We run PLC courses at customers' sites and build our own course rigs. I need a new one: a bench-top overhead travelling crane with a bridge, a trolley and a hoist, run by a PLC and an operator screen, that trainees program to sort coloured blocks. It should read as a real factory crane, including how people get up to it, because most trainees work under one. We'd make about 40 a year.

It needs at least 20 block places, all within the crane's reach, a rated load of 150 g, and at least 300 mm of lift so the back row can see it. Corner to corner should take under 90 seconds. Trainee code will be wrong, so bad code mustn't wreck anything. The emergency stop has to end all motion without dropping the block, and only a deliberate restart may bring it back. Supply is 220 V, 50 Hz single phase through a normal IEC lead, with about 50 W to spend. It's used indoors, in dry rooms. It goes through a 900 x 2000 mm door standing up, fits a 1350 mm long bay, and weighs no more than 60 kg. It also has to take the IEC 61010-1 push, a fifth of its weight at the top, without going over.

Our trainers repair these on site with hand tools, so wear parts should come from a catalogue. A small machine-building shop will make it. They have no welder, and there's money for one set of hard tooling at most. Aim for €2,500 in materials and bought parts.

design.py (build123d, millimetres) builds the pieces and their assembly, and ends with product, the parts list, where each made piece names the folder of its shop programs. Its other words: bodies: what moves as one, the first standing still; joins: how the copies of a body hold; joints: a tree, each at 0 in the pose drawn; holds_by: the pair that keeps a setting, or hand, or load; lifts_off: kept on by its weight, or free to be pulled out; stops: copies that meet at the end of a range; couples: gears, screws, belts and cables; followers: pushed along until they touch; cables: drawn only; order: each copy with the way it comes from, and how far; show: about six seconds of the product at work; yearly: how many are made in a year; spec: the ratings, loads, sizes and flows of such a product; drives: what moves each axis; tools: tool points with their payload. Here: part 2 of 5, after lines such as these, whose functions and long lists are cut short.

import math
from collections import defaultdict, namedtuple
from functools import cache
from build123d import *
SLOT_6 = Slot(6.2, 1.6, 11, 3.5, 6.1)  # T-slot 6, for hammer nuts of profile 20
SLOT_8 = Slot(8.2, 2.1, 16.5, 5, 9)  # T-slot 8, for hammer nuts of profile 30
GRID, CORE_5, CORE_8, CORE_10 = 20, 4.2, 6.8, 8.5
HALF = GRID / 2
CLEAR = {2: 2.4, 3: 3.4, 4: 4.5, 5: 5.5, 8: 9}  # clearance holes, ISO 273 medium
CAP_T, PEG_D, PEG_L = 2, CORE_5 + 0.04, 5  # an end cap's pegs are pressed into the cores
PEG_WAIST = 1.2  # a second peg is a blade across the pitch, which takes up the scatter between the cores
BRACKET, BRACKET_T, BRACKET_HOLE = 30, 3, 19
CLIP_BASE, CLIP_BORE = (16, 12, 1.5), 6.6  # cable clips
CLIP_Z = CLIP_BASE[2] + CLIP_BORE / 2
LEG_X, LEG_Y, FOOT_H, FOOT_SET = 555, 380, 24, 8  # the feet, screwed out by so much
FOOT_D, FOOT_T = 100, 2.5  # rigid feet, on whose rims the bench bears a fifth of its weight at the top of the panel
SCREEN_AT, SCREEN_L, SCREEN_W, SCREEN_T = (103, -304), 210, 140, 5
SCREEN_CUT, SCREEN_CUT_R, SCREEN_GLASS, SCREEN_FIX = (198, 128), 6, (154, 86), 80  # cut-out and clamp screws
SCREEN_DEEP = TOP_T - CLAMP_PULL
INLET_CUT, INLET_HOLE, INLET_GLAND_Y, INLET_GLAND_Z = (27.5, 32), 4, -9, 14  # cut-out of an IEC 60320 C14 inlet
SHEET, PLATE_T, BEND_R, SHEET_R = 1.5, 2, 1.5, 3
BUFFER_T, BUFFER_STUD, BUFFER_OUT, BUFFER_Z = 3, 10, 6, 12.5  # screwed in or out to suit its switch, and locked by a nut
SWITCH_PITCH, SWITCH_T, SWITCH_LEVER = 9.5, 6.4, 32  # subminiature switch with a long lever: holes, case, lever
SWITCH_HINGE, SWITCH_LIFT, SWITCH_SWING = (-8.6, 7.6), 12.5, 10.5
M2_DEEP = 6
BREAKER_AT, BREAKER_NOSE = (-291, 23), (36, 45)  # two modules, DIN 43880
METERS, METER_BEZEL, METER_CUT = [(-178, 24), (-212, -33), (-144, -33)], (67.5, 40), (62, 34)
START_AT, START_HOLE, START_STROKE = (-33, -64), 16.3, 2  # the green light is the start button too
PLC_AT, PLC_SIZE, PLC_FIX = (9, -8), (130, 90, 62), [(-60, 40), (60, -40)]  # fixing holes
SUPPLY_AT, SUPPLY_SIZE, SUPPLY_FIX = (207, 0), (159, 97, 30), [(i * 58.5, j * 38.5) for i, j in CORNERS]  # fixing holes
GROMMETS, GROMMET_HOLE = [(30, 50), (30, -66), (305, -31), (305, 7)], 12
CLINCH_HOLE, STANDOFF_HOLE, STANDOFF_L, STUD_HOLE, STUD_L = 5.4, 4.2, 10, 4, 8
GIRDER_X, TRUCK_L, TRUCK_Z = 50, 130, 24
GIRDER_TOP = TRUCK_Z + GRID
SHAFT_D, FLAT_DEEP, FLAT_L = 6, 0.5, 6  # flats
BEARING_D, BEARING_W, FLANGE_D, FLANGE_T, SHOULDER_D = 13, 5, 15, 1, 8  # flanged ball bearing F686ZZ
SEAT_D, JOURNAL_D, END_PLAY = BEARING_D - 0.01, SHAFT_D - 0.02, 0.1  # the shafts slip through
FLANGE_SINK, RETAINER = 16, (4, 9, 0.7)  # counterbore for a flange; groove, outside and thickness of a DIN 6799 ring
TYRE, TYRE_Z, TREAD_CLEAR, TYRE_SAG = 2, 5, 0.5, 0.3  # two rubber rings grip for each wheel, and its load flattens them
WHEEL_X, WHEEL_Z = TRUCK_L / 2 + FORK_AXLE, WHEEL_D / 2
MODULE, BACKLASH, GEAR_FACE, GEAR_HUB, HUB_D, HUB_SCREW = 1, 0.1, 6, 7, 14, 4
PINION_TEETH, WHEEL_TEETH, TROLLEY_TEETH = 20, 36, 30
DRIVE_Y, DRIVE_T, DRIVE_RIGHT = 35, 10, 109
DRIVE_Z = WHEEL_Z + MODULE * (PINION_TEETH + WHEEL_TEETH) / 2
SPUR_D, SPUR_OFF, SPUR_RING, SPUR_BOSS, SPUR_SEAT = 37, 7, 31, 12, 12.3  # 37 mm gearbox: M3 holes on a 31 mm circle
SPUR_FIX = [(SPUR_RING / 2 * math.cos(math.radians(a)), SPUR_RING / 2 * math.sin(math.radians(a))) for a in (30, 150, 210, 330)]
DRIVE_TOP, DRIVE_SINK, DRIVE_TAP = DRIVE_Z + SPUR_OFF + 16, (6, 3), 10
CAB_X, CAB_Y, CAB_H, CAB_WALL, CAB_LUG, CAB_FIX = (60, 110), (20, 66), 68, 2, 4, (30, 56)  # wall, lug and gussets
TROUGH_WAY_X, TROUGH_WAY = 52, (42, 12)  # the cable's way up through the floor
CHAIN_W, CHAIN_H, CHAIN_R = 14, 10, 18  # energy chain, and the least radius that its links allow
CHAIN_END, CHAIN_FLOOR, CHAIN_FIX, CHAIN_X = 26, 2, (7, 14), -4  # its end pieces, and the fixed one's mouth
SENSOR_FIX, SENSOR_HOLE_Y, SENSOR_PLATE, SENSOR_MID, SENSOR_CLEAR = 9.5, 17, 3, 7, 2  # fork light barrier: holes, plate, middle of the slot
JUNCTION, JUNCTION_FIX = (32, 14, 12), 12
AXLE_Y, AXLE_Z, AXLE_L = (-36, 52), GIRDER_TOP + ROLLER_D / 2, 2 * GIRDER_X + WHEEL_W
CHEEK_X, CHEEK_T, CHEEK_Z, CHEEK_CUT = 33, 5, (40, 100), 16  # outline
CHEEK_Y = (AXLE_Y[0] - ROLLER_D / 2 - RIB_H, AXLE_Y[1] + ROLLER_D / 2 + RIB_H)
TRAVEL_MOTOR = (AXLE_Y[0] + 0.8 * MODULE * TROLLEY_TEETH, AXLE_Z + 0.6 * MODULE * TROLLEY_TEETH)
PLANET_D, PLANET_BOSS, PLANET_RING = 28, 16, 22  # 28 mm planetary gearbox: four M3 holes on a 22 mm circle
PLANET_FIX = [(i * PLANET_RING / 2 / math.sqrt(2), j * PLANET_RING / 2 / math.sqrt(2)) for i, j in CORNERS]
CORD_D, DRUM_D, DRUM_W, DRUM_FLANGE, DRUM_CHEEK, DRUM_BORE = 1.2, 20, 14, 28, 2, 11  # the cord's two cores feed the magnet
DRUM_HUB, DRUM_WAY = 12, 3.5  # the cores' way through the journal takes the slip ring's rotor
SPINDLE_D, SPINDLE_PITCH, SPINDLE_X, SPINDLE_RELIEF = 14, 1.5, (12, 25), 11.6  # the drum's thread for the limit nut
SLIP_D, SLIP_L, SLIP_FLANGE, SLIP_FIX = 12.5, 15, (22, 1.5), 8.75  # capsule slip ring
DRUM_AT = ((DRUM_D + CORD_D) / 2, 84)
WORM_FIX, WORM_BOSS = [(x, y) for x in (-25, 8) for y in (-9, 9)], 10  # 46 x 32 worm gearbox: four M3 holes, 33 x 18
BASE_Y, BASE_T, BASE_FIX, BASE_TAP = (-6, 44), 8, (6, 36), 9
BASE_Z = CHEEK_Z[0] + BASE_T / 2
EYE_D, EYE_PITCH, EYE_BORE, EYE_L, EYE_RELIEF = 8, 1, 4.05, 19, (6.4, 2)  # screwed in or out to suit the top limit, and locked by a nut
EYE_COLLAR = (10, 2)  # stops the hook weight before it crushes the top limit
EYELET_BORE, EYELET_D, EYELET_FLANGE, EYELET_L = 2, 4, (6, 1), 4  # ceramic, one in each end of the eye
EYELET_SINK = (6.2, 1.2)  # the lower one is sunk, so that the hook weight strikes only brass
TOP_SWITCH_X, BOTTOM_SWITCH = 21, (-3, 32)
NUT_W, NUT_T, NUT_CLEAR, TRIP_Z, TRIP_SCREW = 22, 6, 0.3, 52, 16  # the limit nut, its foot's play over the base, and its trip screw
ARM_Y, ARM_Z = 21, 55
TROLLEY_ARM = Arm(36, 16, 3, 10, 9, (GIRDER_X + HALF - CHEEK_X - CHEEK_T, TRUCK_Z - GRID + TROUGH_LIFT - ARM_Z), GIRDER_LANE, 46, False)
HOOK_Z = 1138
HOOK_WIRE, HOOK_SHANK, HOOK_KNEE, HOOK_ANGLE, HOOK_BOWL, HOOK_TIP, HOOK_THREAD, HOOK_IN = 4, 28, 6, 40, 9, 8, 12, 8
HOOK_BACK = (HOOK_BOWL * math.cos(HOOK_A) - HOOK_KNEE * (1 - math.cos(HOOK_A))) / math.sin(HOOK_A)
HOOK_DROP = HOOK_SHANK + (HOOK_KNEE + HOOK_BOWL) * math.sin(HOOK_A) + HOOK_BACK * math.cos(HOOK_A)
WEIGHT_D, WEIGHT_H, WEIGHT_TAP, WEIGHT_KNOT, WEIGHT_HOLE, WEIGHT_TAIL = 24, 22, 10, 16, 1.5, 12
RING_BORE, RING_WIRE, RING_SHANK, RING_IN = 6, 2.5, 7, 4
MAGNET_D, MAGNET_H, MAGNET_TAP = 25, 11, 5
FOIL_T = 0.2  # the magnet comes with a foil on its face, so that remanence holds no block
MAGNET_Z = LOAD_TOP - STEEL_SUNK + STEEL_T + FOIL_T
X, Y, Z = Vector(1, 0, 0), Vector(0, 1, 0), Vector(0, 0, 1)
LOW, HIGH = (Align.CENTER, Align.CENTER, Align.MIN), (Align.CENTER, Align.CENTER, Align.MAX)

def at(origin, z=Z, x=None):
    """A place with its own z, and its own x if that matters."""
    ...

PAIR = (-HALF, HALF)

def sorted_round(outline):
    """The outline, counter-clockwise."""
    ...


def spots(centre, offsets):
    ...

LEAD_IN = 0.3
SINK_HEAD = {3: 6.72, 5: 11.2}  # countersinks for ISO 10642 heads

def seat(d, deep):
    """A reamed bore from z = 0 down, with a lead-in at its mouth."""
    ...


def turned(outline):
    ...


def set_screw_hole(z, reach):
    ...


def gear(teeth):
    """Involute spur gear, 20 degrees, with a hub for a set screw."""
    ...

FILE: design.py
@cache
def make_trolley_gear():
    return gear(TROLLEY_TEETH)


DRIVE_LEFT = GIRDER_X + HALF
DRIVE_OUTLINE = [(DRIVE_LEFT, TRUCK_Z - GRID), (DRIVE_RIGHT, TRUCK_Z - GRID), (DRIVE_RIGHT, DRIVE_TOP - 6), (DRIVE_RIGHT - 6, DRIVE_TOP),
                 (DRIVE_LEFT + 14, DRIVE_TOP), (DRIVE_LEFT, GIRDER_TOP - 2)]
DRIVE_FIX = spots((WHEEL_X, DRIVE_Z + SPUR_OFF), SPUR_FIX)


@cache
def make_drive_plate():
    """Holds the bridge motor and the cross shaft's middle bearing at the gears' centre distance; z = 0 is the gears' side."""
    with BuildPart() as plate:
        with BuildSketch():
            Polygon(*DRIVE_OUTLINE, align=None)
        extrude(amount=DRIVE_T)
        with Locations(at((WHEEL_X, WHEEL_Z, 0), -Z)):
            seat(SEAT_D, DRIVE_T)
        with Locations(at((WHEEL_X, DRIVE_Z, 0), -Z)):
            seat(SPUR_SEAT, DRIVE_T)
        with Locations(*[at((x, y, 0), -Z) for x, y in DRIVE_FIX]):
            CounterBoreHole(CLEAR[3] / 2, DRIVE_SINK[0] / 2, DRIVE_SINK[1], DRIVE_T)
        with Locations(*[at((DRIVE_LEFT, TRUCK_Z + v, DRIVE_T / 2), X) for v in PAIR]):
            Cylinder(2.5, DRIVE_TAP, align=LOW, mode=Mode.SUBTRACT)
    return plate.part


@cache
def make_cab():
    """The model's cab, which also guards the gear from below; z = 0 is the girder's underside."""
    w, d, mid = CAB_X[1] - CAB_X[0], CAB_Y[1] - CAB_Y[0], (sum(CAB_X) / 2, sum(CAB_Y) / 2)
    with BuildPart() as cab:
        with Locations(mid):
            Box(w, d, CAB_H, align=HIGH)
        fillet(cab.edges().group_by(Axis.Z)[0], 3)
        with Locations((GIRDER_X, mid[1])):
            Box(GRID, d, CAB_LUG, align=HIGH)
        for y in (CAB_Y[0] + CAB_WALL, CAB_Y[1]):
            with BuildSketch(Plane.XZ.offset(-y)):  # a gusset at each end of the lug
                Polygon((CAB_X[0] - GRID, -CAB_LUG), (CAB_X[0], -CAB_LUG - GRID), (CAB_X[0], -CAB_LUG), align=None)
            extrude(amount=CAB_WALL)
        with Locations(mid):
            Box(w - 2 * CAB_WALL, d - 2 * CAB_WALL, CAB_H - CAB_WALL, align=HIGH, mode=Mode.SUBTRACT)
        with Locations(*[(GIRDER_X, y) for y in CAB_FIX]):
            Cylinder(CLEAR[5] / 2, CAB_LUG, align=HIGH, mode=Mode.SUBTRACT)
    return cab.part


# ================================================================ trolley
CHEEK_OUTLINE = [(CHEEK_Y[0], CHEEK_Z[0]), (CHEEK_Y[1], CHEEK_Z[0]), (CHEEK_Y[1], CHEEK_Z[1] - CHEEK_CUT / 2),
                 (CHEEK_Y[1] - CHEEK_CUT / 2, CHEEK_Z[1]), (CHEEK_Y[0] + 2 * CHEEK_CUT, CHEEK_Z[1]), (CHEEK_Y[0], CHEEK_Z[1] - CHEEK_CUT)]
Cheek = namedtuple("Cheek", "out seats clear taps")
AXLE_SEATS = [(y, AXLE_Z, SEAT_D) for y in AXLE_Y]
ARM_FIX = [(ARM_Y + side * TROLLEY_ARM.screw_x, ARM_Z + TROLLEY_ARM.screw_z) for side in (-1, 1)]
SLIP_SCREWS = [(0, -SLIP_FIX), (0, SLIP_FIX)]
LEFT_CHEEK = Cheek(-1, AXLE_SEATS + [(*DRUM_AT, SEAT_D), (*TRAVEL_MOTOR, PLANET_BOSS + 0.1)], spots(TRAVEL_MOTOR, PLANET_FIX),
                   {3: ARM_FIX, 2: spots(DRUM_AT, SLIP_SCREWS)})
TRIP_AT = (DRUM_AT[0], TRIP_Z)  # a key reaches the trip screw through the right cheek
RIGHT_CHEEK = Cheek(1, AXLE_SEATS + [(*DRUM_AT, WORM_BOSS + 1)], spots(DRUM_AT, [(-x, y) for x, y in WORM_FIX]) + [TRIP_AT], {})


def cheek(size):
    """A side plate of the trolley; z = 0 is its inner face."""
    outer, out = size.out * CHEEK_T, Z * size.out
    with BuildPart() as plate:
        with BuildSketch():
            Polygon(*CHEEK_OUTLINE, align=None)
            for d, centres in ((CLEAR[3], size.clear), *size.taps.items()):
                for centre in centres:
                    with Locations(centre):
                        Circle(d / 2, mode=Mode.SUBTRACT)
        extrude(amount=outer)
        for x, y, d in size.seats:
            with Locations(at((x, y, outer), out)):
                seat(d, CHEEK_T)
        with Locations(*[at((y, BASE_Z, outer), out) for y in BASE_FIX]):
            CounterSinkHole(CLEAR[3] / 2, SINK_HEAD[3] / 2, CHEEK_T, 90)
    return plate.part


@cache
def make_left_cheek():
    return cheek(LEFT_CHEEK)


@cache
def make_right_cheek():
    return cheek(RIGHT_CHEEK)


BOTTOM_SWITCH_TAPS = spots(BOTTOM_SWITCH, [(0, side * SWITCH_PITCH / 2) for side in (-1, 1)])
TOP_SWITCH_TAPS = [TOP_SWITCH_X + side * SWITCH_PITCH / 2 for side in (-1, 1)]


@cache
def make_trolley_base():
    with BuildPart() as base:
        with Locations((0, sum(BASE_Y) / 2)):
            Box(2 * CHEEK_X, BASE_Y[1] - BASE_Y[0], BASE_T)
        Cylinder(EYE_D / 2, BASE_T, mode=Mode.SUBTRACT)
        with Locations(*[at((side * CHEEK_X, y, 0), X * side) for side in (-1, 1) for y in BASE_FIX]):
            Cylinder(1.5, BASE_TAP, align=HIGH, mode=Mode.SUBTRACT)
        with Locations(*BOTTOM_SWITCH_TAPS):
            Cylinder(1, BASE_T, mode=Mode.SUBTRACT)
        with Locations(*[at((x, BASE_Y[0], 0), -Y) for x in TOP_SWITCH_TAPS]):
            Cylinder(1, M2_DEEP, align=HIGH, mode=Mode.SUBTRACT)
    return base.part


EYE_THREAD = EYE_COLLAR[1] + EYE_RELIEF[1]
EYE_OUTLINE = [(EYE_BORE / 2, EYELET_SINK[1]), (EYELET_SINK[0] / 2, EYELET_SINK[1]), (EYELET_SINK[0] / 2, 0),
               (EYE_COLLAR[0] / 2, 0), (EYE_COLLAR[0] / 2, EYE_COLLAR[1]),
               (EYE_RELIEF[0] / 2, EYE_COLLAR[1]), (EYE_RELIEF[0] / 2, EYE_THREAD), (EYE_D / 2, EYE_THREAD), (EYE_D / 2, EYE_L - 0.7),
               (EYE_D / 2 - 0.7, EYE_L), (EYE_BORE / 2, EYE_L)]


@cache
def make_guide_eye():
    section = turned(EYE_OUTLINE)
    with BuildPart() as eye:
        revolve(section, Axis.Z)
    return eye.part


@cache
def make_cord_eyelet():
    """The flange lies above z = 0, the seat below."""
    b, (flange, thick) = EYELET_BORE / 2, EYELET_FLANGE
    section = turned([(b, thick - EYELET_L), (EYELET_D / 2, thick - EYELET_L), (EYELET_D / 2, 0), (flange / 2, 0), (flange / 2, thick),
                      (b + 0.8, thick), (b, thick - 0.8)])
    with BuildPart() as eyelet:
        revolve(section, Axis.Z)
    return eyelet.part


DRUM_END, DRUM_JOURNAL, DRUM_SHOULDER = CHEEK_X - 1, 0.5 - CHEEK_X - CHEEK_T, -CHEEK_X + FLANGE_T + END_PLAY
DRUM_OUTER, DRUM_ANCHOR, ANCHOR_D = DRUM_W / 2 + DRUM_CHEEK, 1.5 - DRUM_W / 2, 2.5
JOURNAL_SIDE = [(JOURNAL_D / 2 - LEAD_IN, DRUM_JOURNAL), (JOURNAL_D / 2, DRUM_JOURNAL + LEAD_IN), (JOURNAL_D / 2, DRUM_SHOULDER),
                (SHOULDER_D / 2, DRUM_SHOULDER), (SHOULDER_D / 2, -DRUM_OUTER), (DRUM_FLANGE / 2, -DRUM_OUTER)]
BARREL = [(DRUM_FLANGE / 2, -DRUM_W / 2), (DRUM_D / 2, -DRUM_W / 2), (DRUM_D / 2, DRUM_W / 2), (DRUM_FLANGE / 2, DRUM_W / 2),
          (DRUM_FLANGE / 2, DRUM_OUTER), (SPINDLE_RELIEF / 2, DRUM_OUTER), (SPINDLE_RELIEF / 2, SPINDLE_X[0]), (SPINDLE_D / 2, SPINDLE_X[0])]
HUB_SIDE = [(DRUM_HUB / 2, DRUM_END), (DRUM_HUB / 2, SPINDLE_X[1]), (SPINDLE_D / 2, SPINDLE_X[1] - 1)]
DRUM_INSIDE = [(SHAFT_D / 2 + LEAD_IN, DRUM_END), (SHAFT_D / 2, DRUM_END - LEAD_IN), (SHAFT_D / 2, DRUM_END - DRUM_BORE), (0, DRUM_END - DRUM_BORE),
               (0, DRUM_ANCHOR + ANCHOR_D), (DRUM_WAY / 2, DRUM_ANCHOR + ANCHOR_D), (DRUM_WAY / 2, DRUM_JOURNAL)]


@cache
def make_drum():
    section = turned(JOURNAL_SIDE + BARREL + HUB_SIDE[::-1] + DRUM_INSIDE)
    with BuildPart() as drum:
        revolve(section, Axis.Z)
        set_screw_hole(DRUM_END - HUB_SCREW, DRUM_HUB / 2)
        with Locations(at((0, 0, DRUM_ANCHOR), X)):
            Cylinder(ANCHOR_D / 2, DRUM_FLANGE, mode=Mode.SUBTRACT)  # the cord is tied off through here, and its end leaves by the journal
    return drum.part


NUT_FOOT, TRIP_Y = CHEEK_Z[0] + BASE_T + NUT_CLEAR - DRUM_AT[1], TRIP_Z - DRUM_AT[1]


@cache
def make_limit_nut():
    """Counts the drum's turns: the base keeps its foot from turning, so it runs along the spindle to the bottom limit"""
    with BuildPart() as nut:
        with BuildSketch() as outline:
            with Locations((0, NUT_FOOT)):
                Rectangle(NUT_W, NUT_W / 2 - NUT_FOOT, align=(Align.CENTER, Align.MIN))
            fillet(outline.vertices().group_by(Axis.Y)[-1], SHEET_R)
            Circle(SPINDLE_D / 2, mode=Mode.SUBTRACT)
            with Locations((0, TRIP_Y)):
                Circle(1.5, mode=Mode.SUBTRACT)
        extrude(amount=NUT_T)
    return nut.part


# ================================================================ hook
WEIGHT_OUTLINE = [(2, 0), (WEIGHT_D / 2 - 4, 0), (WEIGHT_D / 2, 4), (WEIGHT_D / 2, WEIGHT_H - 0.5), (WEIGHT_D / 2 - 0.5, WEIGHT_H),
                  (WEIGHT_HOLE / 2, WEIGHT_H), (WEIGHT_HOLE / 2, WEIGHT_KNOT + 0.5),
                  (1.65, WEIGHT_KNOT), (1.65, WEIGHT_TAP), (2, WEIGHT_TAP)]


@cache
def make_hook_weight():
    section = turned(WEIGHT_OUTLINE)
    with BuildPart() as weight:  # keeps the empty cord taut; the knot lies above the hook's shank
        revolve(section, Axis.Z)
        with Locations(at((0, 0, WEIGHT_TAIL), Y)):
            Cylinder(WEIGHT_HOLE / 2, WEIGHT_D, align=LOW, mode=Mode.SUBTRACT)  # the cord's tail leaves here for the magnet
    return weight.part


@cache
def make_hook():
    with BuildPart() as hook:
        with BuildLine(Plane.XZ) as path:
            Line((0, 0), (0, -HOOK_SHANK))
            knee = CenterArc((HOOK_KNEE, -HOOK_SHANK), HOOK_KNEE, 180, HOOK_ANGLE)
            PolarLine(knee @ 1, HOOK_BACK, HOOK_ANGLE - 90)
            CenterArc((0, -HOOK_DROP), HOOK_BOWL, HOOK_ANGLE, -HOOK_ANGLE - 180)
            PolarLine((-HOOK_BOWL, -HOOK_DROP), HOOK_TIP, 90)
        with BuildSketch():
            Circle(HOOK_WIRE / 2)
        sweep(path=path.wire())
    return hook.part


# ================================================================ standard parts
PITCH = {2: 0.4, 3: 0.5, 4: 0.7, 5: 0.8, 8: 1.25, 10: 1.5}


def shank(d, length):
    """A plain shank from z = 0 down, with a chamfered tip, as radius and z."""
    return [(0, -length), (0.38 * d, -length), (d / 2, 0.12 * d - length), (d / 2, 0)]


def socket(z, across, deep):
    with Locations((0, 0, z)):
        add(Solid.extrude(Face(Wire.make_polygon([Vector(across / math.sqrt(3), 0).rotate(Axis.Z, 60 * k) for k in range(6)])), (0, 0, -deep)),
            mode=Mode.SUBTRACT)


@cache
def make_cap_screw(d, length):
    head, key = {2: (3.8, 1.5), 3: (5.5, 2.5), 5: (8.5, 4), 8: (13, 6)}[d]
    section = turned(shank(d, length) + [(head / 2, 0), (head / 2, 0.9 * d), (head / 2 - 0.08 * d, d), (0, d)])
    with BuildPart() as screw:
        revolve(section, Axis.Z)
        socket(d, key, 0.55 * d)
    return screw.part


@cache
def make_button_screw(d, length):
    head, key, high = 1.9 * d, {3: 2, 4: 2.5, 5: 3}[d], 0.55 * d
    with BuildPart() as screw:
        with BuildSketch(Plane.XZ):
            with BuildLine():
                Polyline((0.38 * d, high), (0, high), *shank(d, length), (head / 2, 0), (head / 2, 0.08 * d))
                RadiusArc((head / 2, 0.08 * d), (0.38 * d, high), -d)
            make_face()
        revolve(axis=Axis.Z)
        socket(high, key, 0.33 * d)
    return screw.part


@cache
def make_sunk_screw(d, length):
    section = turned(shank(d, length)[:-1] + [(d / 2, (d - SINK_HEAD[d]) / 2), (SINK_HEAD[d] / 2, 0), (0, 0)])
    with BuildPart() as screw:
        revolve(section, Axis.Z)
        socket(0, {3: 2, 5: 3}[d], 0.44 * d)
    return screw.part


@cache
def make_set_screw(length):
    section = turned(shank(3, length) + [(0, 0)])
    with BuildPart() as screw:
        revolve(section, Axis.Z)
        socket(0, 1.5, min(3.1, 0.39 * length))
    return screw.part


@cache
def make_tapping_screw(d, length):
    head, high = 1.9 * d, 0.83 * d
    section = turned([(0, -length), (0.1 * d, -length), (d / 2, 0.8 * d - length), (d / 2, 0), (head / 2, 0), (head / 2, 0.48 * d), (0.64 * d, high),
                      (0, high)])
    with BuildPart() as screw:
        revolve(section, Axis.Z)
        for turn in (0, 90):
            with Locations((0, 0, high)):
                Box(0.9 * d, 0.2 * d, 0.4 * d, rotation=(0, 0, turn), align=HIGH, mode=Mode.SUBTRACT)
    return screw.part


@cache
def make_nut(d, across, high):
    with BuildPart() as nut:
        with BuildSketch():
            RegularPolygon(across / 2, 6, major_radius=False)
            Circle(d / 2, mode=Mode.SUBTRACT)
        extrude(amount=high)
    return nut.part


@cache
def make_flange_nut():
    with BuildPart() as nut:
        with BuildSketch():
            RegularPolygon(3.5, 6, major_radius=False)
        extrude(amount=4.65)
        Cylinder(5, 0.8, align=LOW)
        with Locations((0, 0, 0.8)):
            Cone(5, 3.4, 0.8, align=LOW)
        Cylinder(2, 4.65, align=LOW, mode=Mode.SUBTRACT)
    return nut.part


@cache
def make_ring(bore, outside, high):
    with BuildPart() as ring:
        Cylinder(outside / 2, high, align=LOW)
        Cylinder(bore / 2, high, align=LOW, mode=Mode.SUBTRACT)
    return ring.part


TIE_L = 150


@cache
def make_tie_rod():
    with BuildPart() as rod:
        Cylinder(2, TIE_L, align=HIGH)
        chamfer(rod.edges().group_by(Axis.Z)[0], 0.48)
    return rod.part


HAMMER = {SLOT_6: (10, 5.8, 3.1, 1, 1.3)}  # head length, width, thickness, bevel; neck


@cache
def make_hammer_nut(slot, d):
    long, wide, thick, bevel, neck = HAMMER[slot]
    with BuildPart() as nut:
        with BuildSketch(Plane.YZ):
            Polygon((-long / 2, 0), (-long / 2, bevel - thick), (bevel - long / 2, -thick), (long / 2 - bevel, -thick), (long / 2, bevel - thick),
                    (long / 2, 0), align=None)
        extrude(amount=wide / 2, both=True)
        with BuildSketch() as plan:
            Rectangle(wide, long)
            fillet([v for v in plan.vertices() if v.X * v.Y > 0], 0.45 * wide)
        extrude(amount=-thick, mode=Mode.INTERSECT)
        with BuildSketch() as rib:
            Rectangle(wide, wide)
            fillet([v for v in rib.vertices() if v.X * v.Y > 0], 0.45 * wide)
        extrude(amount=neck)
        Cylinder(d / 2, 4 * thick, mode=Mode.SUBTRACT)
    return nut.part


BALL_NUT = {SLOT_6: (11.5, 8, 3.2, 1, 3), SLOT_8: (17, 13, 5, 2.5, 4)}  # length, width, thickness, bevel; ball


@cache
def make_ball_nut(slot):
    """Its sprung ball bears on the slot's floor, so that it stays where it is put in an upright slot."""
    long, wide, thick, bevel, ball = BALL_NUT[slot]
    with BuildPart() as nut:
        with Locations((ball / 2, 0)):
            Box(long, wide, thick, align=HIGH)
            chamfer(nut.edges().filter_by(Axis.X).group_by(Axis.Z)[0], bevel)
            Box(long, slot.mouth - 0.4, slot.lip - 0.4, align=LOW)
        with Locations(((long - ball) / 2 + 1, 0, slot.lip - slot.deep + ball / 2)):
            Sphere(ball / 2)
        Cylinder(2.5, 4 * thick, mode=Mode.SUBTRACT)
    return nut.part


@cache
def make_stud():
    with BuildPart() as stud:
        Cylinder(2, STUD_L, align=LOW)
        chamfer(stud.edges().sort_by(Axis.Z)[-1], 0.48)
    return stud.part


@cache
def make_retainer():
    groove, outside, thick = RETAINER
    with BuildPart() as ring:  # open toward x
        with BuildSketch():
            Circle(outside / 2)
            Circle(groove / 2, mode=Mode.SUBTRACT)
            Rectangle(outside, 0.83 * groove, align=(Align.MIN, Align.CENTER), mode=Mode.SUBTRACT)
        extrude(amount=thick)
    return ring.part


@cache
def make_corner_bracket():
    """Die-cast gusset; its two seats lie on x = 0 and z = 0."""
    with BuildPart() as bracket:
        with BuildSketch(Plane.XZ):
            Polygon((0, 0), (BRACKET, 0), (BRACKET, BRACKET_T), (BRACKET_T, BRACKET), (0, BRACKET), align=None)
        extrude(amount=HALF, both=True)
        with Locations((BRACKET_T, 0, BRACKET_T)):
            Box(BRACKET, GRID - 5, BRACKET, align=(Align.MIN, Align.CENTER, Align.MIN), mode=Mode.SUBTRACT)
        with Locations(at((BRACKET_HOLE, 0, 0)), at((0, 0, BRACKET_HOLE), X)):
            Cylinder(CLEAR[5] / 2, BRACKET_T, align=LOW, mode=Mode.SUBTRACT)
    return bracket.part


@cache
def make_end_cap(cores):
    with BuildPart() as cap:
        with BuildSketch():
            RectangleRounded(GRID, cores * GRID, 1.5)
        extrude(amount=CAP_T)
        chamfer(cap.edges().group_by(Axis.Z)[-1], 0.6)
        with GridLocations(0, GRID, 1, cores):
            Cylinder(PEG_D / 2, PEG_L, align=HIGH)
        if cores > 1:
            with Locations(*[(0, HALF + side * (PEG_WAIST + PEG_D) / 2) for side in (-1, 1)]):
                Box(2 * PEG_D, PEG_D, PEG_L, align=HIGH, mode=Mode.SUBTRACT)
    return cap.part


@cache
def make_foot_stud():
    with BuildPart() as stud:
        Cylinder(5, 40, align=LOW)
        chamfer(stud.edges().sort_by(Axis.Z)[-1], 0.9)
        with BuildSketch():
            RegularPolygon(6.5, 6, major_radius=False)
        extrude(amount=-6)
        Cylinder(5, 10, align=HIGH)
    return stud.part


@cache
def make_foot_base():
    rim = FOOT_D / 2
    section = turned([(0, -10), (12, -10), (rim - 4, FOOT_T - FOOT_H), (rim, FOOT_T - FOOT_H), (rim, -FOOT_H), (rim - 4.5, -FOOT_H),
                      (11.5, -10 - FOOT_T), (0, -10 - FOOT_T)])
    with BuildPart() as base:  # a steel dish, fast on its stud
        revolve(section, Axis.Z)
    return base.part


@cache
def make_buffer():
    with BuildPart() as buffer:
        Cone(4.2, 5, BUFFER_T, align=HIGH)
    return buffer.part


@cache
def make_buffer_stud():
    with BuildPart() as stud:
        Cylinder(2, BUFFER_STUD, align=LOW)
        chamfer(stud.edges().sort_by(Axis.Z)[-1], 0.48)
    return stud.part


BALL_PATH, BALL_D = 4.7, 2


@cache
def make_outer_ring():
    """The flange lies above z = 0, the seat below."""
    deep = BEARING_W - FLANGE_T
    section = turned([(4.15, -deep), (BEARING_D / 2 - 0.15, -deep), (BEARING_D / 2, 0.15 - deep), (BEARING_D / 2, 0), (FLANGE_D / 2, 0),
                      (FLANGE_D / 2, FLANGE_T), (5.8, FLANGE_T), (5.8, FLANGE_T - 0.3), (4.15, FLANGE_T - 0.3)])
    with BuildPart() as ring:
        revolve(section, Axis.Z)
        with Locations((0, 0, FLANGE_T - BEARING_W / 2)):
            Torus(BALL_PATH, BALL_D / 2 + 0.03, mode=Mode.SUBTRACT)
    return ring.part


@cache
def make_inner_ring():
    with BuildPart() as ring:
        with Locations((0, 0, FLANGE_T - BEARING_W / 2)):
            Torus(BALL_PATH, BALL_D / 2)  # the row of balls
        with Locations((0, 0, FLANGE_T)):
            Cylinder(4.1, BEARING_W, align=HIGH)
            Cylinder(SHAFT_D / 2, BEARING_W, align=HIGH, mode=Mode.SUBTRACT)
    return ring.part


@cache
def make_clinch_nut():
    section = turned([(2, -0.9), (CLINCH_HOLE / 2, -0.9), (CLINCH_HOLE / 2, 0), (3.95, 0), (3.95, 2), (2, 2)])
    with BuildPart() as nut:
        revolve(section, Axis.Z)
    return nut.part


@cache
def make_gland():
    section = turned([(3.6, -8), (6, -8), (6, 5.5), (8.35, 5.5), (8.35, 16), (6, 22), (3.6, 22)])
    with BuildPart() as gland:
        revolve(section, Axis.Z)
        with BuildSketch():
            RegularPolygon(7.5, 6, major_radius=False)
            Circle(3.6, mode=Mode.SUBTRACT)
        extrude(amount=3.5)
    return gland.part


@cache
def make_grommet():
    with BuildPart() as grommet:
        Cylinder(GROMMET_HOLE / 2 + 2, 2, align=LOW)
        fillet(grommet.edges().group_by(Axis.Z)[-1], 0.8)
        Cylinder(GROMMET_HOLE / 2, PLATE_T + 2, align=HIGH)  # pressed in from the front, and stands out behind the sheet's edge
        Cylinder(4, 4 * PLATE_T, mode=Mode.SUBTRACT)
    return grommet.part


@cache
def make_oval_grommet():
    long, wide = TROUGH_WAY
    with BuildPart() as grommet:
        for z, high, more in ((-1, 1, 3), (0, SHEET, 0), (SHEET, 1, 3)):
            with BuildSketch(Plane.XY.offset(z)):
                SlotOverall(long + more, wide + more)
                SlotOverall(long - 3, wide - 3, mode=Mode.SUBTRACT)
            extrude(amount=high)
    return grommet.part


@cache
def make_cable_clip():
    """The cable runs along x."""
    with BuildPart() as clip:
        Box(*CLIP_BASE, align=LOW)
        with Locations(at((0, 0, CLIP_Z), X)):
            Cylinder(CLIP_BORE / 2 + 1.2, 8)
            Cylinder(CLIP_BORE / 2, CLIP_BASE[0], mode=Mode.SUBTRACT)
        with Locations((0, 0, CLIP_Z)):
            Box(CLIP_BASE[0], 2.4, CLIP_BORE, align=LOW, mode=Mode.SUBTRACT)
    return clip.part


TONGUE, TIE_X, BUNDLE_D = (4, 1.2, 2.5), CHAIN_END - 4.5, 6  # the tongue's width, underside and top; the cores, tied together
BUNDLE_Z = TONGUE[2] + BUNDLE_D / 2


@cache
def make_chain_end():
    """Its mouth lies on x = 0 and its seat on z = 0; the cores are tied to its tongue."""
    root = CHAIN_END - 8
    with BuildPart() as end:
        with BuildSketch(Plane.XZ):
            Polygon((0, 0), (root + 1, 0), (root + 1, CHAIN_FLOOR), (CHAIN_H, CHAIN_H), (0, CHAIN_H), align=None)
        extrude(amount=CHAIN_W / 2, both=True)
        with Locations((0, 0, CHAIN_FLOOR)):
            Box(2 * CHAIN_END, CHAIN_W - 4, CHAIN_H, align=LOW, mode=Mode.SUBTRACT)
        with Locations((root, 0, TONGUE[1])):
            Box(CHAIN_END - root, TONGUE[0], TONGUE[2] - TONGUE[1], align=(Align.MIN, Align.CENTER, Align.MIN))
        with Locations(*[(x, 0) for x in CHAIN_FIX]):
            Cylinder(CLEAR[3] / 2, CHAIN_FLOOR, align=LOW, mode=Mode.SUBTRACT)
    return end.part


@cache
def make_cable_tie():
    with BuildPart() as tie:
        with BuildSketch(Plane.YZ.offset(TIE_X)):
            for more, mode in ((1, Mode.ADD), (0, Mode.SUBTRACT)):
                with Locations((0, BUNDLE_Z)):
                    Circle(BUNDLE_D / 2 + more, mode=mode)
                with Locations((0, TONGUE[1] - more)):
                    Rectangle(TONGUE[0] + 2 * more, BUNDLE_Z - TONGUE[1], align=(Align.CENTER, Align.MIN), mode=mode)
        extrude(amount=2.5)
    return tie.part


@cache
def make_tyre(d):
    with BuildPart() as tyre:  # as stretched into its groove
        Torus((d - TYRE) / 2 + TYRE_SAG, TYRE / 2)
    return tyre.part


# ================================================================ motors, switches and head
def motor_shaft(inside, outside, flat):
    with BuildPart() as part:
        with Locations((0, 0, -inside)):
            Cylinder(SHAFT_D / 2, inside + outside, align=LOW)
        chamfer(part.edges().group_by(Axis.Z)[-1], 0.4)
        with Locations((SHAFT_D / 2 - FLAT_DEEP, 0, outside)):
            Box(SHAFT_D, SHAFT_D, flat, align=(Align.MIN, Align.CENTER, Align.MAX), mode=Mode.SUBTRACT)
    return part.part


SPUR_GEARS, SPUR_CAN, PLANET_GEARS, PLANET_CAN = 24, 30.8, 33, 38
WORM_BOX, WORM_END, WORM_CAN = (46, 32, 25), 14.5, (24.4, 31)


@cache
def make_bridge_motor():
    with BuildPart() as motor:
        with Locations((0, -SPUR_OFF, 0)):
            Cylinder(SPUR_D / 2, 3, align=HIGH)
            Cylinder(SPUR_D / 2 - 0.3, SPUR_GEARS, align=HIGH)
            Cylinder(17.25, SPUR_GEARS + SPUR_CAN, align=HIGH)
        fillet(motor.edges().filter_by(GeomType.CIRCLE).group_by(Axis.Z)[0], 2)
        with Locations((0, -SPUR_OFF, 0)):
            with PolarLocations(SPUR_RING / 2, 6, 30):
                Cylinder(1.5, 4, align=HIGH, mode=Mode.SUBTRACT)
        Cylinder(SPUR_BOSS / 2, 6, align=LOW)
        Cylinder(SHAFT_D / 2 + 0.03, 12, mode=Mode.SUBTRACT)
        with Locations((0, -SPUR_OFF, -SPUR_GEARS - SPUR_CAN)):
            Cylinder(5, 2.5, align=HIGH)  # rear bearing
            with GridLocations(22, 0, 2, 1):
                Box(0.5, 3, 6, align=HIGH)  # terminals
    return motor.part


@cache
def make_bridge_motor_shaft():
    return motor_shaft(5.9, 21, 12)


@cache
def make_trolley_gearbox():
    with BuildPart() as box:
        Cylinder(PLANET_D / 2, PLANET_GEARS, align=HIGH)
        chamfer(box.edges(), 0.4)
        Cylinder(PLANET_BOSS / 2, 2, align=LOW)
        with Locations(*PLANET_FIX):
            Cylinder(1.5, 5, align=HIGH, mode=Mode.SUBTRACT)
        Cylinder(SHAFT_D / 2 + 0.05, 10, mode=Mode.SUBTRACT)
    return box.part


@cache
def make_trolley_motor():
    with BuildPart() as motor:
        with Locations((0, 0, -PLANET_GEARS)):
            Cylinder(13.85, PLANET_CAN, align=HIGH)
        fillet(motor.edges().group_by(Axis.Z)[0], 0.8)
        with Locations((0, 0, -PLANET_GEARS - PLANET_CAN)):
            Cylinder(4.4, 2, align=HIGH)  # rear bearing
            with GridLocations(18.3, 0, 2, 1):
                Box(0.5, 2.5, 6, align=HIGH)  # terminals
    return motor.part


@cache
def make_trolley_motor_shaft():
    return motor_shaft(4.9, 16, 12)


@cache
def make_hoist_gearbox():
    with BuildPart() as box:
        with Locations((WORM_END - WORM_BOX[0] / 2, 0)):
            Box(*WORM_BOX, align=HIGH)
        fillet(box.edges().filter_by(Axis.Z), 3)
        Cylinder(WORM_BOSS / 2, 0.8, align=LOW)
        Cylinder(SHAFT_D / 2 + 0.05, 3 * WORM_BOX[2], mode=Mode.SUBTRACT)
        with Locations(*WORM_FIX):
            Cylinder(1.5, 5, align=HIGH, mode=Mode.SUBTRACT)
    return box.part


@cache
def make_hoist_motor():
    with BuildPart() as motor:
        with Locations(at((WORM_END - WORM_BOX[0], 0, -WORM_BOX[2] / 2), -X, Y)):
            Cylinder(WORM_CAN[0] / 2, WORM_CAN[1], align=LOW)
            fillet(motor.faces().sort_by(Axis.X)[0].edges(), 1.5)
            with Locations((0, 0, WORM_CAN[1])):
                Cylinder(0.2 * WORM_CAN[0], 2.4, align=LOW)  # rear bearing
    return motor.part


@cache
def make_hoist_motor_tags():
    with BuildPart() as tags:
        with Locations(*[(WORM_END - WORM_BOX[0] - WORM_CAN[1] - 4, side * 0.33 * WORM_CAN[0], -WORM_BOX[2] / 2) for side in (-1, 1)]):
            Box(8, 0.5, 2.8)
            Cylinder(0.6, 3, rotation=(90, 0, 0), mode=Mode.SUBTRACT)
    return tags.part


@cache
def make_hoist_motor_shaft():
    return motor_shaft(WORM_BOX[2], 14, 11)


@cache
def make_switch_case():
    with BuildPart() as case:
        with Locations((0, 2.2)):
            Box(19.8, 10.2, SWITCH_T, align=LOW)
        chamfer(case.edges().filter_by(Axis.Z), 0.4)
        with GridLocations(SWITCH_PITCH, 0, 2, 1):
            Cylinder(1.175, SWITCH_T, align=LOW, mode=Mode.SUBTRACT)
        with Locations((-2.5, 5.9, SWITCH_T / 2)):
            Box(2.9, 2.8, 2.1, mode=Mode.SUBTRACT)  # the plunger's guide
        with Locations((*SWITCH_HINGE, SWITCH_T / 2)):
            Cylinder(0.65, 3.8, mode=Mode.SUBTRACT)
        with Locations(*[(x, -6.1, SWITCH_T / 2) for x in (-8, 0.8, 8)]):
            Box(0.5, 6.4, 3.2)  # COM, NO, NC
    return case.part


@cache
def make_switch_lever():
    with BuildPart() as lever:
        with Locations(Location((*SWITCH_HINGE, SWITCH_T / 2), (0, 0, SWITCH_LIFT))):
            Cylinder(0.6, 3.6)
            Box(SWITCH_LEVER, 0.3, 3.6, align=(Align.MIN, Align.CENTER, Align.CENTER))
        with Locations(at((-2.5, 6.3, SWITCH_T / 2), Y)):
            Cylinder(1, 2.55, align=LOW)  # plunger
    return lever.part


SENSOR_BODY, SENSOR_SLOT = (7, 22), (5, 9)


@cache
def make_sensor():
    """Its plate lies on z = 0 and the tips of its fork on y = 0; a flag passes along x."""
    upward = (Align.CENTER, Align.MIN, Align.MIN)
    with BuildPart() as sensor:
        Box(*SENSOR_BODY, 2 * SENSOR_MID, align=upward)
        with Locations((0, 0, SENSOR_MID - SENSOR_SLOT[0] / 2)):
            Box(SENSOR_BODY[0], SENSOR_SLOT[1], SENSOR_SLOT[0], align=upward, mode=Mode.SUBTRACT)
        with BuildSketch():
            with Locations((0, SENSOR_HOLE_Y)):
                SlotCenterToCenter(2 * SENSOR_FIX, 7)
                with GridLocations(2 * SENSOR_FIX, 0, 2, 1):
                    Circle(CLEAR[3] / 2, mode=Mode.SUBTRACT)
        extrude(amount=SENSOR_PLATE)
    return sensor.part


ROTOR_D, ROTOR_IN, ROTOR_OUT = DRUM_WAY - 0.04, 6, 4.5


@cache
def make_slip_ring():
    with BuildPart() as ring:
        Cylinder(SLIP_FLANGE[0] / 2, SLIP_FLANGE[1], align=LOW)
        Cylinder(SLIP_D / 2, SLIP_L, align=LOW)
        Cylinder(ROTOR_D / 2 + 0.05, ROTOR_IN, align=LOW, mode=Mode.SUBTRACT)
        with Locations(*SLIP_SCREWS):
            Cylinder(CLEAR[2] / 2, SLIP_FLANGE[1], align=LOW, mode=Mode.SUBTRACT)
    return ring.part


@cache
def make_slip_ring_rotor():
    with BuildPart() as rotor:
        with Locations((0, 0, -ROTOR_OUT)):
            Cylinder(ROTOR_D / 2, ROTOR_OUT + ROTOR_IN - 0.05, align=LOW)
    return rotor.part


@cache
def make_junction():
    with BuildPart() as block:
        Box(*JUNCTION, align=LOW)
        with GridLocations(2 * JUNCTION_FIX, 0, 2, 1):
            Cylinder(1.5, 6, align=LOW, mode=Mode.SUBTRACT)
        with Locations((0, 0, JUNCTION[2])):
            with GridLocations(3.5, 6, 8, 2):
                Box(2.4, 3, 2, align=HIGH, mode=Mode.SUBTRACT)  # sockets of the keyed plugs
    return block.part


CORD_TURNS = 6


@cache
def make_cord_winding():
    with BuildPart() as winding:
        with BuildSketch(Plane.XZ):
            with Locations(*[((DRUM_D + CORD_D) / 2, -k * CORD_D) for k in range(CORD_TURNS)]):
                Circle(0.52 * CORD_D)
        revolve(axis=Axis.Z)
    return winding.part

@cache
def make_magnet():
    with BuildPart() as magnet:  # its poles lie on z = 0
        Cylinder(MAGNET_D / 2, MAGNET_H, align=LOW)
        chamfer(magnet.edges().filter_by(GeomType.CIRCLE), 0.5)
        Cylinder(MAGNET_D / 2 - 0.5, FOIL_T, align=HIGH)
        with Locations((0, 0, MAGNET_H)):
            Cylinder(2, MAGNET_TAP, align=HIGH, mode=Mode.SUBTRACT)
    return magnet.part


RING_END = -RING_BORE / 2 - RING_WIRE - RING_SHANK
RING_Z = MAGNET_Z + MAGNET_H - RING_IN - RING_END
SLING_L = HOOK_Z + HOOK_WIRE / 2 - RING_Z - (RING_BORE + RING_WIRE) / 2


@cache
def make_sling():
    """The cord's limp tail, hitched tight round the hook's bowl and the magnet's eye; each hitch is drawn as one turn"""
    upper, lower = (HOOK_WIRE + CORD_D) / 2, (RING_WIRE + CORD_D) / 2
    with BuildPart() as sling:
        for z, radius in ((0, upper), (-SLING_L, lower)):
            with Locations(at((0, 0, z), X, Z)):
                Torus(radius, CORD_D / 2)
        with Locations((0, 0, -upper)):
            Cylinder(0.48 * CORD_D, SLING_L - upper - lower, align=HIGH)
    return sling.part


@cache
def make_magnet_eye():
    with BuildPart() as eye:
        Torus((RING_BORE + RING_WIRE) / 2, RING_WIRE / 2, rotation=(90, 0, 0))
        with Locations((0, 0, RING_END)):
            Cylinder(2, RING_SHANK + RING_WIRE / 2, align=LOW)
    return eye.part


# ================================================================ electrics
@cache
def make_stop_body():
    with BuildPart() as body:
        Cylinder(14.75, 11, align=LOW)
        fillet(body.edges().group_by(Axis.Z)[-1], 1.2)
        Cylinder(11, 13, align=HIGH)
        with Locations((0, 0, 11)):
            Cylinder(9.15, 12, mode=Mode.SUBTRACT)
    return body.part


@cache
def make_stop_head():
    with BuildPart() as head:
        with Locations((0, 0, 20)):
            Cylinder(15, 19, align=LOW)
        fillet(head.edges().group_by(Axis.Z)[-1], 9.5)
        fillet(head.edges().group_by(Axis.Z)[0], 1.5)
        with Locations((0, 0, 10)):
            Cylinder(9, 12, align=LOW)
    return head.part


@cache
def make_ring_nut(d, outside, high, notches):
    with BuildPart() as nut:  # behind the panel, whose front lies on z = 0
        with Locations((0, 0, -PLATE_T)):
            Cylinder(outside / 2, high, align=HIGH)
            with PolarLocations(outside / 2, notches):
                Cylinder(0.05 * outside, high, align=HIGH, mode=Mode.SUBTRACT)
            Cylinder(d / 2, high, align=HIGH, mode=Mode.SUBTRACT)
    return nut.part


@cache
def make_stop_contacts():
    with BuildPart() as contacts:
        with Locations((0, 0, -13)):
            Box(29.5, 29.5, 6, align=HIGH)
        fillet(contacts.edges().filter_by(Axis.Z), 2)
        with Locations((0, 0, -19)):
            with GridLocations(10, 0, 2, 1):
                Box(9.7, 38, 28, align=HIGH)
        with Locations((0, 0, -39)):
            with GridLocations(10, 38, 2, 2):
                Box(4.5, 12, 4.5, mode=Mode.SUBTRACT)  # wire entries
    return contacts.part


@cache
def make_start_body():
    with BuildPart() as body:
        Cylinder(10, 2.25, align=LOW)
        Cylinder(8, 36, align=HIGH)
        with Locations((0, 0, -START_STROKE)):
            Cylinder(6.1, 6, align=LOW, mode=Mode.SUBTRACT)
        with Locations((-9, 0, -36), (9, 0, -36)):
            Box(16, 10, 9, align=LOW, mode=Mode.SUBTRACT)  # a bay for the contact's terminals, and one for the light's
    return body.part


@cache
def make_start_lens():
    with BuildPart() as lens:
        with Locations((0, 0, 2.25 + START_STROKE)):
            Cylinder(9, 4.75, align=LOW)
        fillet(lens.edges().group_by(Axis.Z)[-1], 2.7)
        Cylinder(6, 5, align=LOW)
    return lens.part


@cache
def make_earth_post():
    with BuildPart() as post:
        Cylinder(6, 16, align=LOW)
        chamfer(post.edges().group_by(Axis.Z)[-1], 1)
        Cylinder(2, 14, align=HIGH)
        with Locations((0, 0, 16)):
            Cylinder(2, 12, align=HIGH, mode=Mode.SUBTRACT)  # for a 4 mm plug
    return post.part


LUG_T, LUG_BARREL = 0.8, (-14, 0, 2.6)


@cache
def make_earth_lug(d):
    with BuildPart() as lug:
        Cylinder(d, LUG_T, align=LOW)
        with Locations((-5, 0)):
            Box(8, 3.4, LUG_T, align=LOW)
        with Locations(at((-8, 0, 2.6), -X)):
            Cylinder(2.6, 9, align=LOW)
            Cylinder(1.8, 9, align=LOW, mode=Mode.SUBTRACT)
        Cylinder(d / 2 + 0.15, LUG_T, align=LOW, mode=Mode.SUBTRACT)
    return lug.part


def barbs(wide, plane):
    """Two snaps that spring out behind a 2 mm wall whose opening is so wide."""
    with BuildSketch(plane) as hooks:
        for side in (-1, 1):
            Polygon(*sorted_round([(side * (wide / 2 - 0.5), -2.05), (side * (wide / 2 + 0.6), -2.05), (side * (wide / 2 - 0.5), -9)]), align=None)
    return hooks.sketch


METER_DEEP, METER_PIVOT, METER_SCALE, METER_TICKS, METER_SWEEP = 30, (0, -16), 26, 13, 90


@cache
def make_meter_case():
    hooks = barbs(METER_CUT[1], Plane.YZ)
    with BuildPart() as case:
        Box(*METER_BEZEL, 5, align=LOW)
        chamfer(case.edges().group_by(Axis.Z)[-1], 1)
        Box(METER_CUT[0] - 0.4, METER_CUT[1] - 0.4, METER_DEEP, align=HIGH)
        extrude(hooks, amount=6, both=True)
        with Locations((0, 0, 2.5)):
            Box(METER_BEZEL[0] - 10, METER_BEZEL[1] - 10, 2.5, align=LOW, mode=Mode.SUBTRACT)
            Box(METER_BEZEL[0] - 6, METER_BEZEL[1] - 6, 1.5, align=LOW, mode=Mode.SUBTRACT)
        with Locations((-12, 0, -METER_DEEP), (12, 0, -METER_DEEP)):
            Cylinder(2, 5, align=HIGH)  # terminals
        with Locations((*METER_PIVOT, 4)):
            Box(0.6, METER_SCALE - 2, 0.6, align=(Align.CENTER, Align.MIN, Align.MIN))  # the pointer, at rest
    return case.part


@cache
def make_meter_dial():
    with BuildPart() as dial:
        with Locations((0, 0, 2.5)):
            Box(METER_BEZEL[0] - 6, METER_BEZEL[1] - 6, 1.5, align=LOW)
        with Locations((*METER_PIVOT, 4)):  # the ticks of a scale whose zero is in the middle
            with PolarLocations(METER_SCALE, METER_TICKS, 90 - METER_SWEEP / 2, METER_SWEEP, endpoint=True):
                Box(3, 0.5, 0.3, align=HIGH, mode=Mode.SUBTRACT)
    return dial.part


PLC_WINDOW, PLC_LEDGE = (40, 1, 20, 36), 45


@cache
def make_plc():
    long, wide, high = PLC_SIZE
    with BuildPart() as plc:
        Box(long, wide, PLC_LEDGE, align=LOW)
        Box(long, wide - 30, high, align=LOW)
        chamfer(plc.edges().group_by(Axis.Z)[-1], 1.5)
        with Locations(*[(x, y, 6) for x, y in PLC_FIX]):
            Box(10, 10, high, align=LOW, mode=Mode.SUBTRACT)
        with Locations(*PLC_FIX):
            Cylinder(CLEAR[4] / 2, 6, align=LOW, mode=Mode.SUBTRACT)
        with Locations((0, 0, PLC_LEDGE)):
            with GridLocations(7.5, wide - 15, 14, 2):
                Box(5.5, 8, 3, align=HIGH, mode=Mode.SUBTRACT)  # input terminals above, output terminals below
        with Locations((*PLC_WINDOW[:2], high)):
            Box(*PLC_WINDOW[2:], 1, align=HIGH, mode=Mode.SUBTRACT)
        with Locations((-28, 0, high)):
            Box(0.8, wide - 30, 0.6, align=HIGH, mode=Mode.SUBTRACT)  # edge of the port's lid
        with Locations((0, 0, high)):
            with GridLocations(0, wide - 44, 1, 2):
                Box(long, 0.8, 0.6, align=HIGH, mode=Mode.SUBTRACT)  # seams of the terminals' covers
    return plc.part


@cache
def make_plc_window():
    with BuildPart() as window:
        with Locations((*PLC_WINDOW[:2], PLC_SIZE[2])):
            Box(*PLC_WINDOW[2:], 1, align=HIGH)
            with GridLocations(4, 4, 4, 8):
                Cylinder(0.8, 0.3, align=HIGH, mode=Mode.SUBTRACT)  # a light for each input and output
    return window.part


SUPPLY_STEP, SUPPLY_PITCH, SUPPLY_TUCK = 17, 9.5, 2
SUPPLY_ROW = (SUPPLY_SIZE[0] / 2 - SUPPLY_STEP / 2, -SUPPLY_SIZE[1] / 2 + 3 + 3.5 * SUPPLY_PITCH)
SUPPLY_BLOCK = (SUPPLY_STEP - 2 + SUPPLY_TUCK, 7 * SUPPLY_PITCH + 1.5, 16.5)  # the terminals' base, which is set into the case
SUPPLY_BLOCK_AT = (SUPPLY_ROW[0] - 1 - SUPPLY_TUCK / 2, SUPPLY_ROW[1], 0.5)


@cache
def make_supply():
    long, wide, high = SUPPLY_SIZE
    with BuildPart() as supply:
        with Locations((-SUPPLY_STEP / 2, 0)):
            Box(long - SUPPLY_STEP, wide, high, align=LOW)
        Box(long, wide, 1.5, align=LOW)
        with Locations((-SUPPLY_STEP / 2, 0, high)):
            with GridLocations(10, 14, 12, 6):
                Box(3, 10, 0.8, align=HIGH, mode=Mode.SUBTRACT)  # vents
        with Locations(SUPPLY_BLOCK_AT):
            Box(*SUPPLY_BLOCK, align=LOW, mode=Mode.SUBTRACT)
        with Locations(*SUPPLY_FIX):
            Cylinder(1.5, 3, align=LOW, mode=Mode.SUBTRACT)
    return supply.part


@cache
def make_supply_terminals():
    with BuildPart() as block:
        with Locations(SUPPLY_BLOCK_AT):
            Box(*SUPPLY_BLOCK, align=LOW)
            with Locations((SUPPLY_TUCK / 2, 0)):
                with GridLocations(0, SUPPLY_PITCH, 1, 8):
                    Box(SUPPLY_BLOCK[0] - SUPPLY_TUCK, 1.5, SUPPLY_BLOCK[2] + 8, align=LOW)
                with GridLocations(0, SUPPLY_PITCH, 1, 7):
                    Cylinder(3.3, SUPPLY_BLOCK[2] + 2.5, align=LOW)  # L, N, earth, two minus, two plus
    return block.part


DIN_W, DIN_H = 35, 7.5


@cache
def make_din_rail(size):
    side = [(13.5, 0), (13.5, DIN_H - 1), (DIN_W / 2, DIN_H - 1), (DIN_W / 2, DIN_H), (12.5, DIN_H), (12.5, 1)]
    with BuildPart() as rail:
        with BuildSketch(Plane.YZ):
            Polygon(*sorted_round(side + [(-y, z) for y, z in reversed(side)]), align=None)
        extrude(amount=size.length / 2, both=True)
        with GridLocations(2 * size.fix, 0, 2, 1):
            Cylinder(CLEAR[4] / 2, 1, align=LOW, mode=Mode.SUBTRACT)
    return rail.part


def din_foot(wide):
    """The clip that grips a top-hat rail standing on z = 0."""
    with Locations((0, 0, DIN_H)):
        Box(wide, DIN_W, 1, align=HIGH, mode=Mode.SUBTRACT)
        Box(wide, DIN_W - 2, DIN_H, align=HIGH, mode=Mode.SUBTRACT)


BREAKER_BODY, BREAKER_FRONT = (82, 46), 66


@cache
def make_breaker():
    with BuildPart() as breaker:
        with Locations((0, 0, 2)):
            Box(BREAKER_NOSE[0], BREAKER_BODY[0], BREAKER_BODY[1] - 2, align=LOW)
            Box(*BREAKER_NOSE, BREAKER_FRONT - 2, align=LOW)
        din_foot(BREAKER_NOSE[0])
        with Locations((0, 0, BREAKER_BODY[1])):
            with GridLocations(18, 64, 2, 2):
                Cylinder(3.5, 5, align=HIGH, mode=Mode.SUBTRACT)  # terminal screws
        with Locations((0, 0, BREAKER_FRONT)):
            Box(0.6, BREAKER_NOSE[1], 0.6, align=HIGH, mode=Mode.SUBTRACT)
    return breaker.part


@cache
def make_breaker_handle():
    with BuildPart() as handle:
        with Locations((-9, -4, BREAKER_FRONT), (9, -4, BREAKER_FRONT)):
            Box(10, 12, 6, align=LOW)
        with Locations((0, -1, BREAKER_FRONT + 6)):
            Box(30, 6, 4, align=LOW)
    return handle.part


TERMINALS, TERMINAL_PITCH = 32, 5.2
TERMINAL_ROW = ((TERMINALS + 2) * TERMINAL_PITCH, 60, 42)  # with an end bracket on each side


@cache
def make_terminal_row():
    with BuildPart() as row:
        with Locations((0, 0, 2)):
            Box(TERMINAL_ROW[0], TERMINAL_ROW[1], TERMINAL_ROW[2] - 2, align=LOW)
        din_foot(TERMINAL_ROW[0])
        with Locations((0, 0, TERMINAL_ROW[2])):
            with GridLocations(TERMINAL_PITCH, 20, TERMINALS, 3):
                Box(3.6, 4, 4, align=HIGH, mode=Mode.SUBTRACT)  # spring clamps
            with GridLocations((TERMINALS + 1) * TERMINAL_PITCH, 0, 2, 1):
                Box(TERMINAL_PITCH, TERMINAL_ROW[1], 8, align=HIGH, mode=Mode.SUBTRACT)  # the end brackets are lower
    return row.part


SCREEN_PLUG = (40, 40)


@cache
def make_screen():
    with BuildPart() as screen:
        with BuildSketch():
            RectangleRounded(SCREEN_L, SCREEN_W, 4)
        extrude(amount=SCREEN_T)
        chamfer(screen.edges().group_by(Axis.Z)[-1], 1.5)
        with BuildSketch():
            RectangleRounded(SCREEN_CUT[0] - 1, SCREEN_CUT[1] - 1, SCREEN_CUT_R)
        extrude(amount=-SCREEN_DEEP)
        with Locations((0, 0, SCREEN_T)):
            Box(*SCREEN_GLASS, 2, align=HIGH, mode=Mode.SUBTRACT)
        with Locations((-SCREEN_FIX, 0, -SCREEN_DEEP), (SCREEN_FIX, 0, -SCREEN_DEEP)):
            Cylinder(2, 8, align=LOW, mode=Mode.SUBTRACT)
        with Locations((*SCREEN_PLUG, -SCREEN_DEEP)):
            Box(32, 13, 12, align=HIGH)  # D-sub socket for supply and serial link
    return screen.part


@cache
def make_screen_glass():
    with BuildPart() as glass:
        with Locations((0, 0, SCREEN_T - 2)):
            Box(*SCREEN_GLASS, 1, align=LOW)
    return glass.part


@cache
def make_inlet():
    hooks = barbs(INLET_CUT[0], Plane.XZ)
    with BuildPart() as inlet:
        with BuildSketch():
            RectangleRounded(31, 36, 2)
        extrude(amount=3)
        with BuildSketch():
            RectangleRounded(INLET_CUT[0] - 0.4, INLET_CUT[1] - 0.4, 2.3)
        extrude(amount=-24)
        extrude(hooks, amount=4, both=True)
        with BuildSketch(Plane.XY.offset(3)):
            with Locations((0, 5)):
                Polygon((-12.3, -8.3), (12.3, -8.3), (12.3, 3.3), (7.3, 8.3), (-7.3, 8.3), (-12.3, 3.3), align=None)
        extrude(amount=-16.5, mode=Mode.SUBTRACT)
        with Locations((-7, 3, -14), (7, 3, -14), (0, 7, -14)):
            Box(2, 4, 15.5, align=LOW)  # pins
            with Locations((0, 0, -10)):
                Box(0.8, 6.3, 8, align=HIGH)  # tabs
        with BuildSketch(Plane.XY.offset(3)):
            with Locations((0, -10.2)):
                Rectangle(24, 8)
                Rectangle(23, 7, mode=Mode.SUBTRACT)
        extrude(amount=-1.5, mode=Mode.SUBTRACT)  # fuse drawer
    return inlet.part


# ================================================================ assembly
AT, BODIES, JOINS = defaultdict(list), defaultdict(list), []


def point(place, *local):
    return [round(v, 3) for v in (place * Pos(*local)).position]


def heading(place, way):
    return [round(v, 5) for v in (place * Pos(way)).position - place.position]
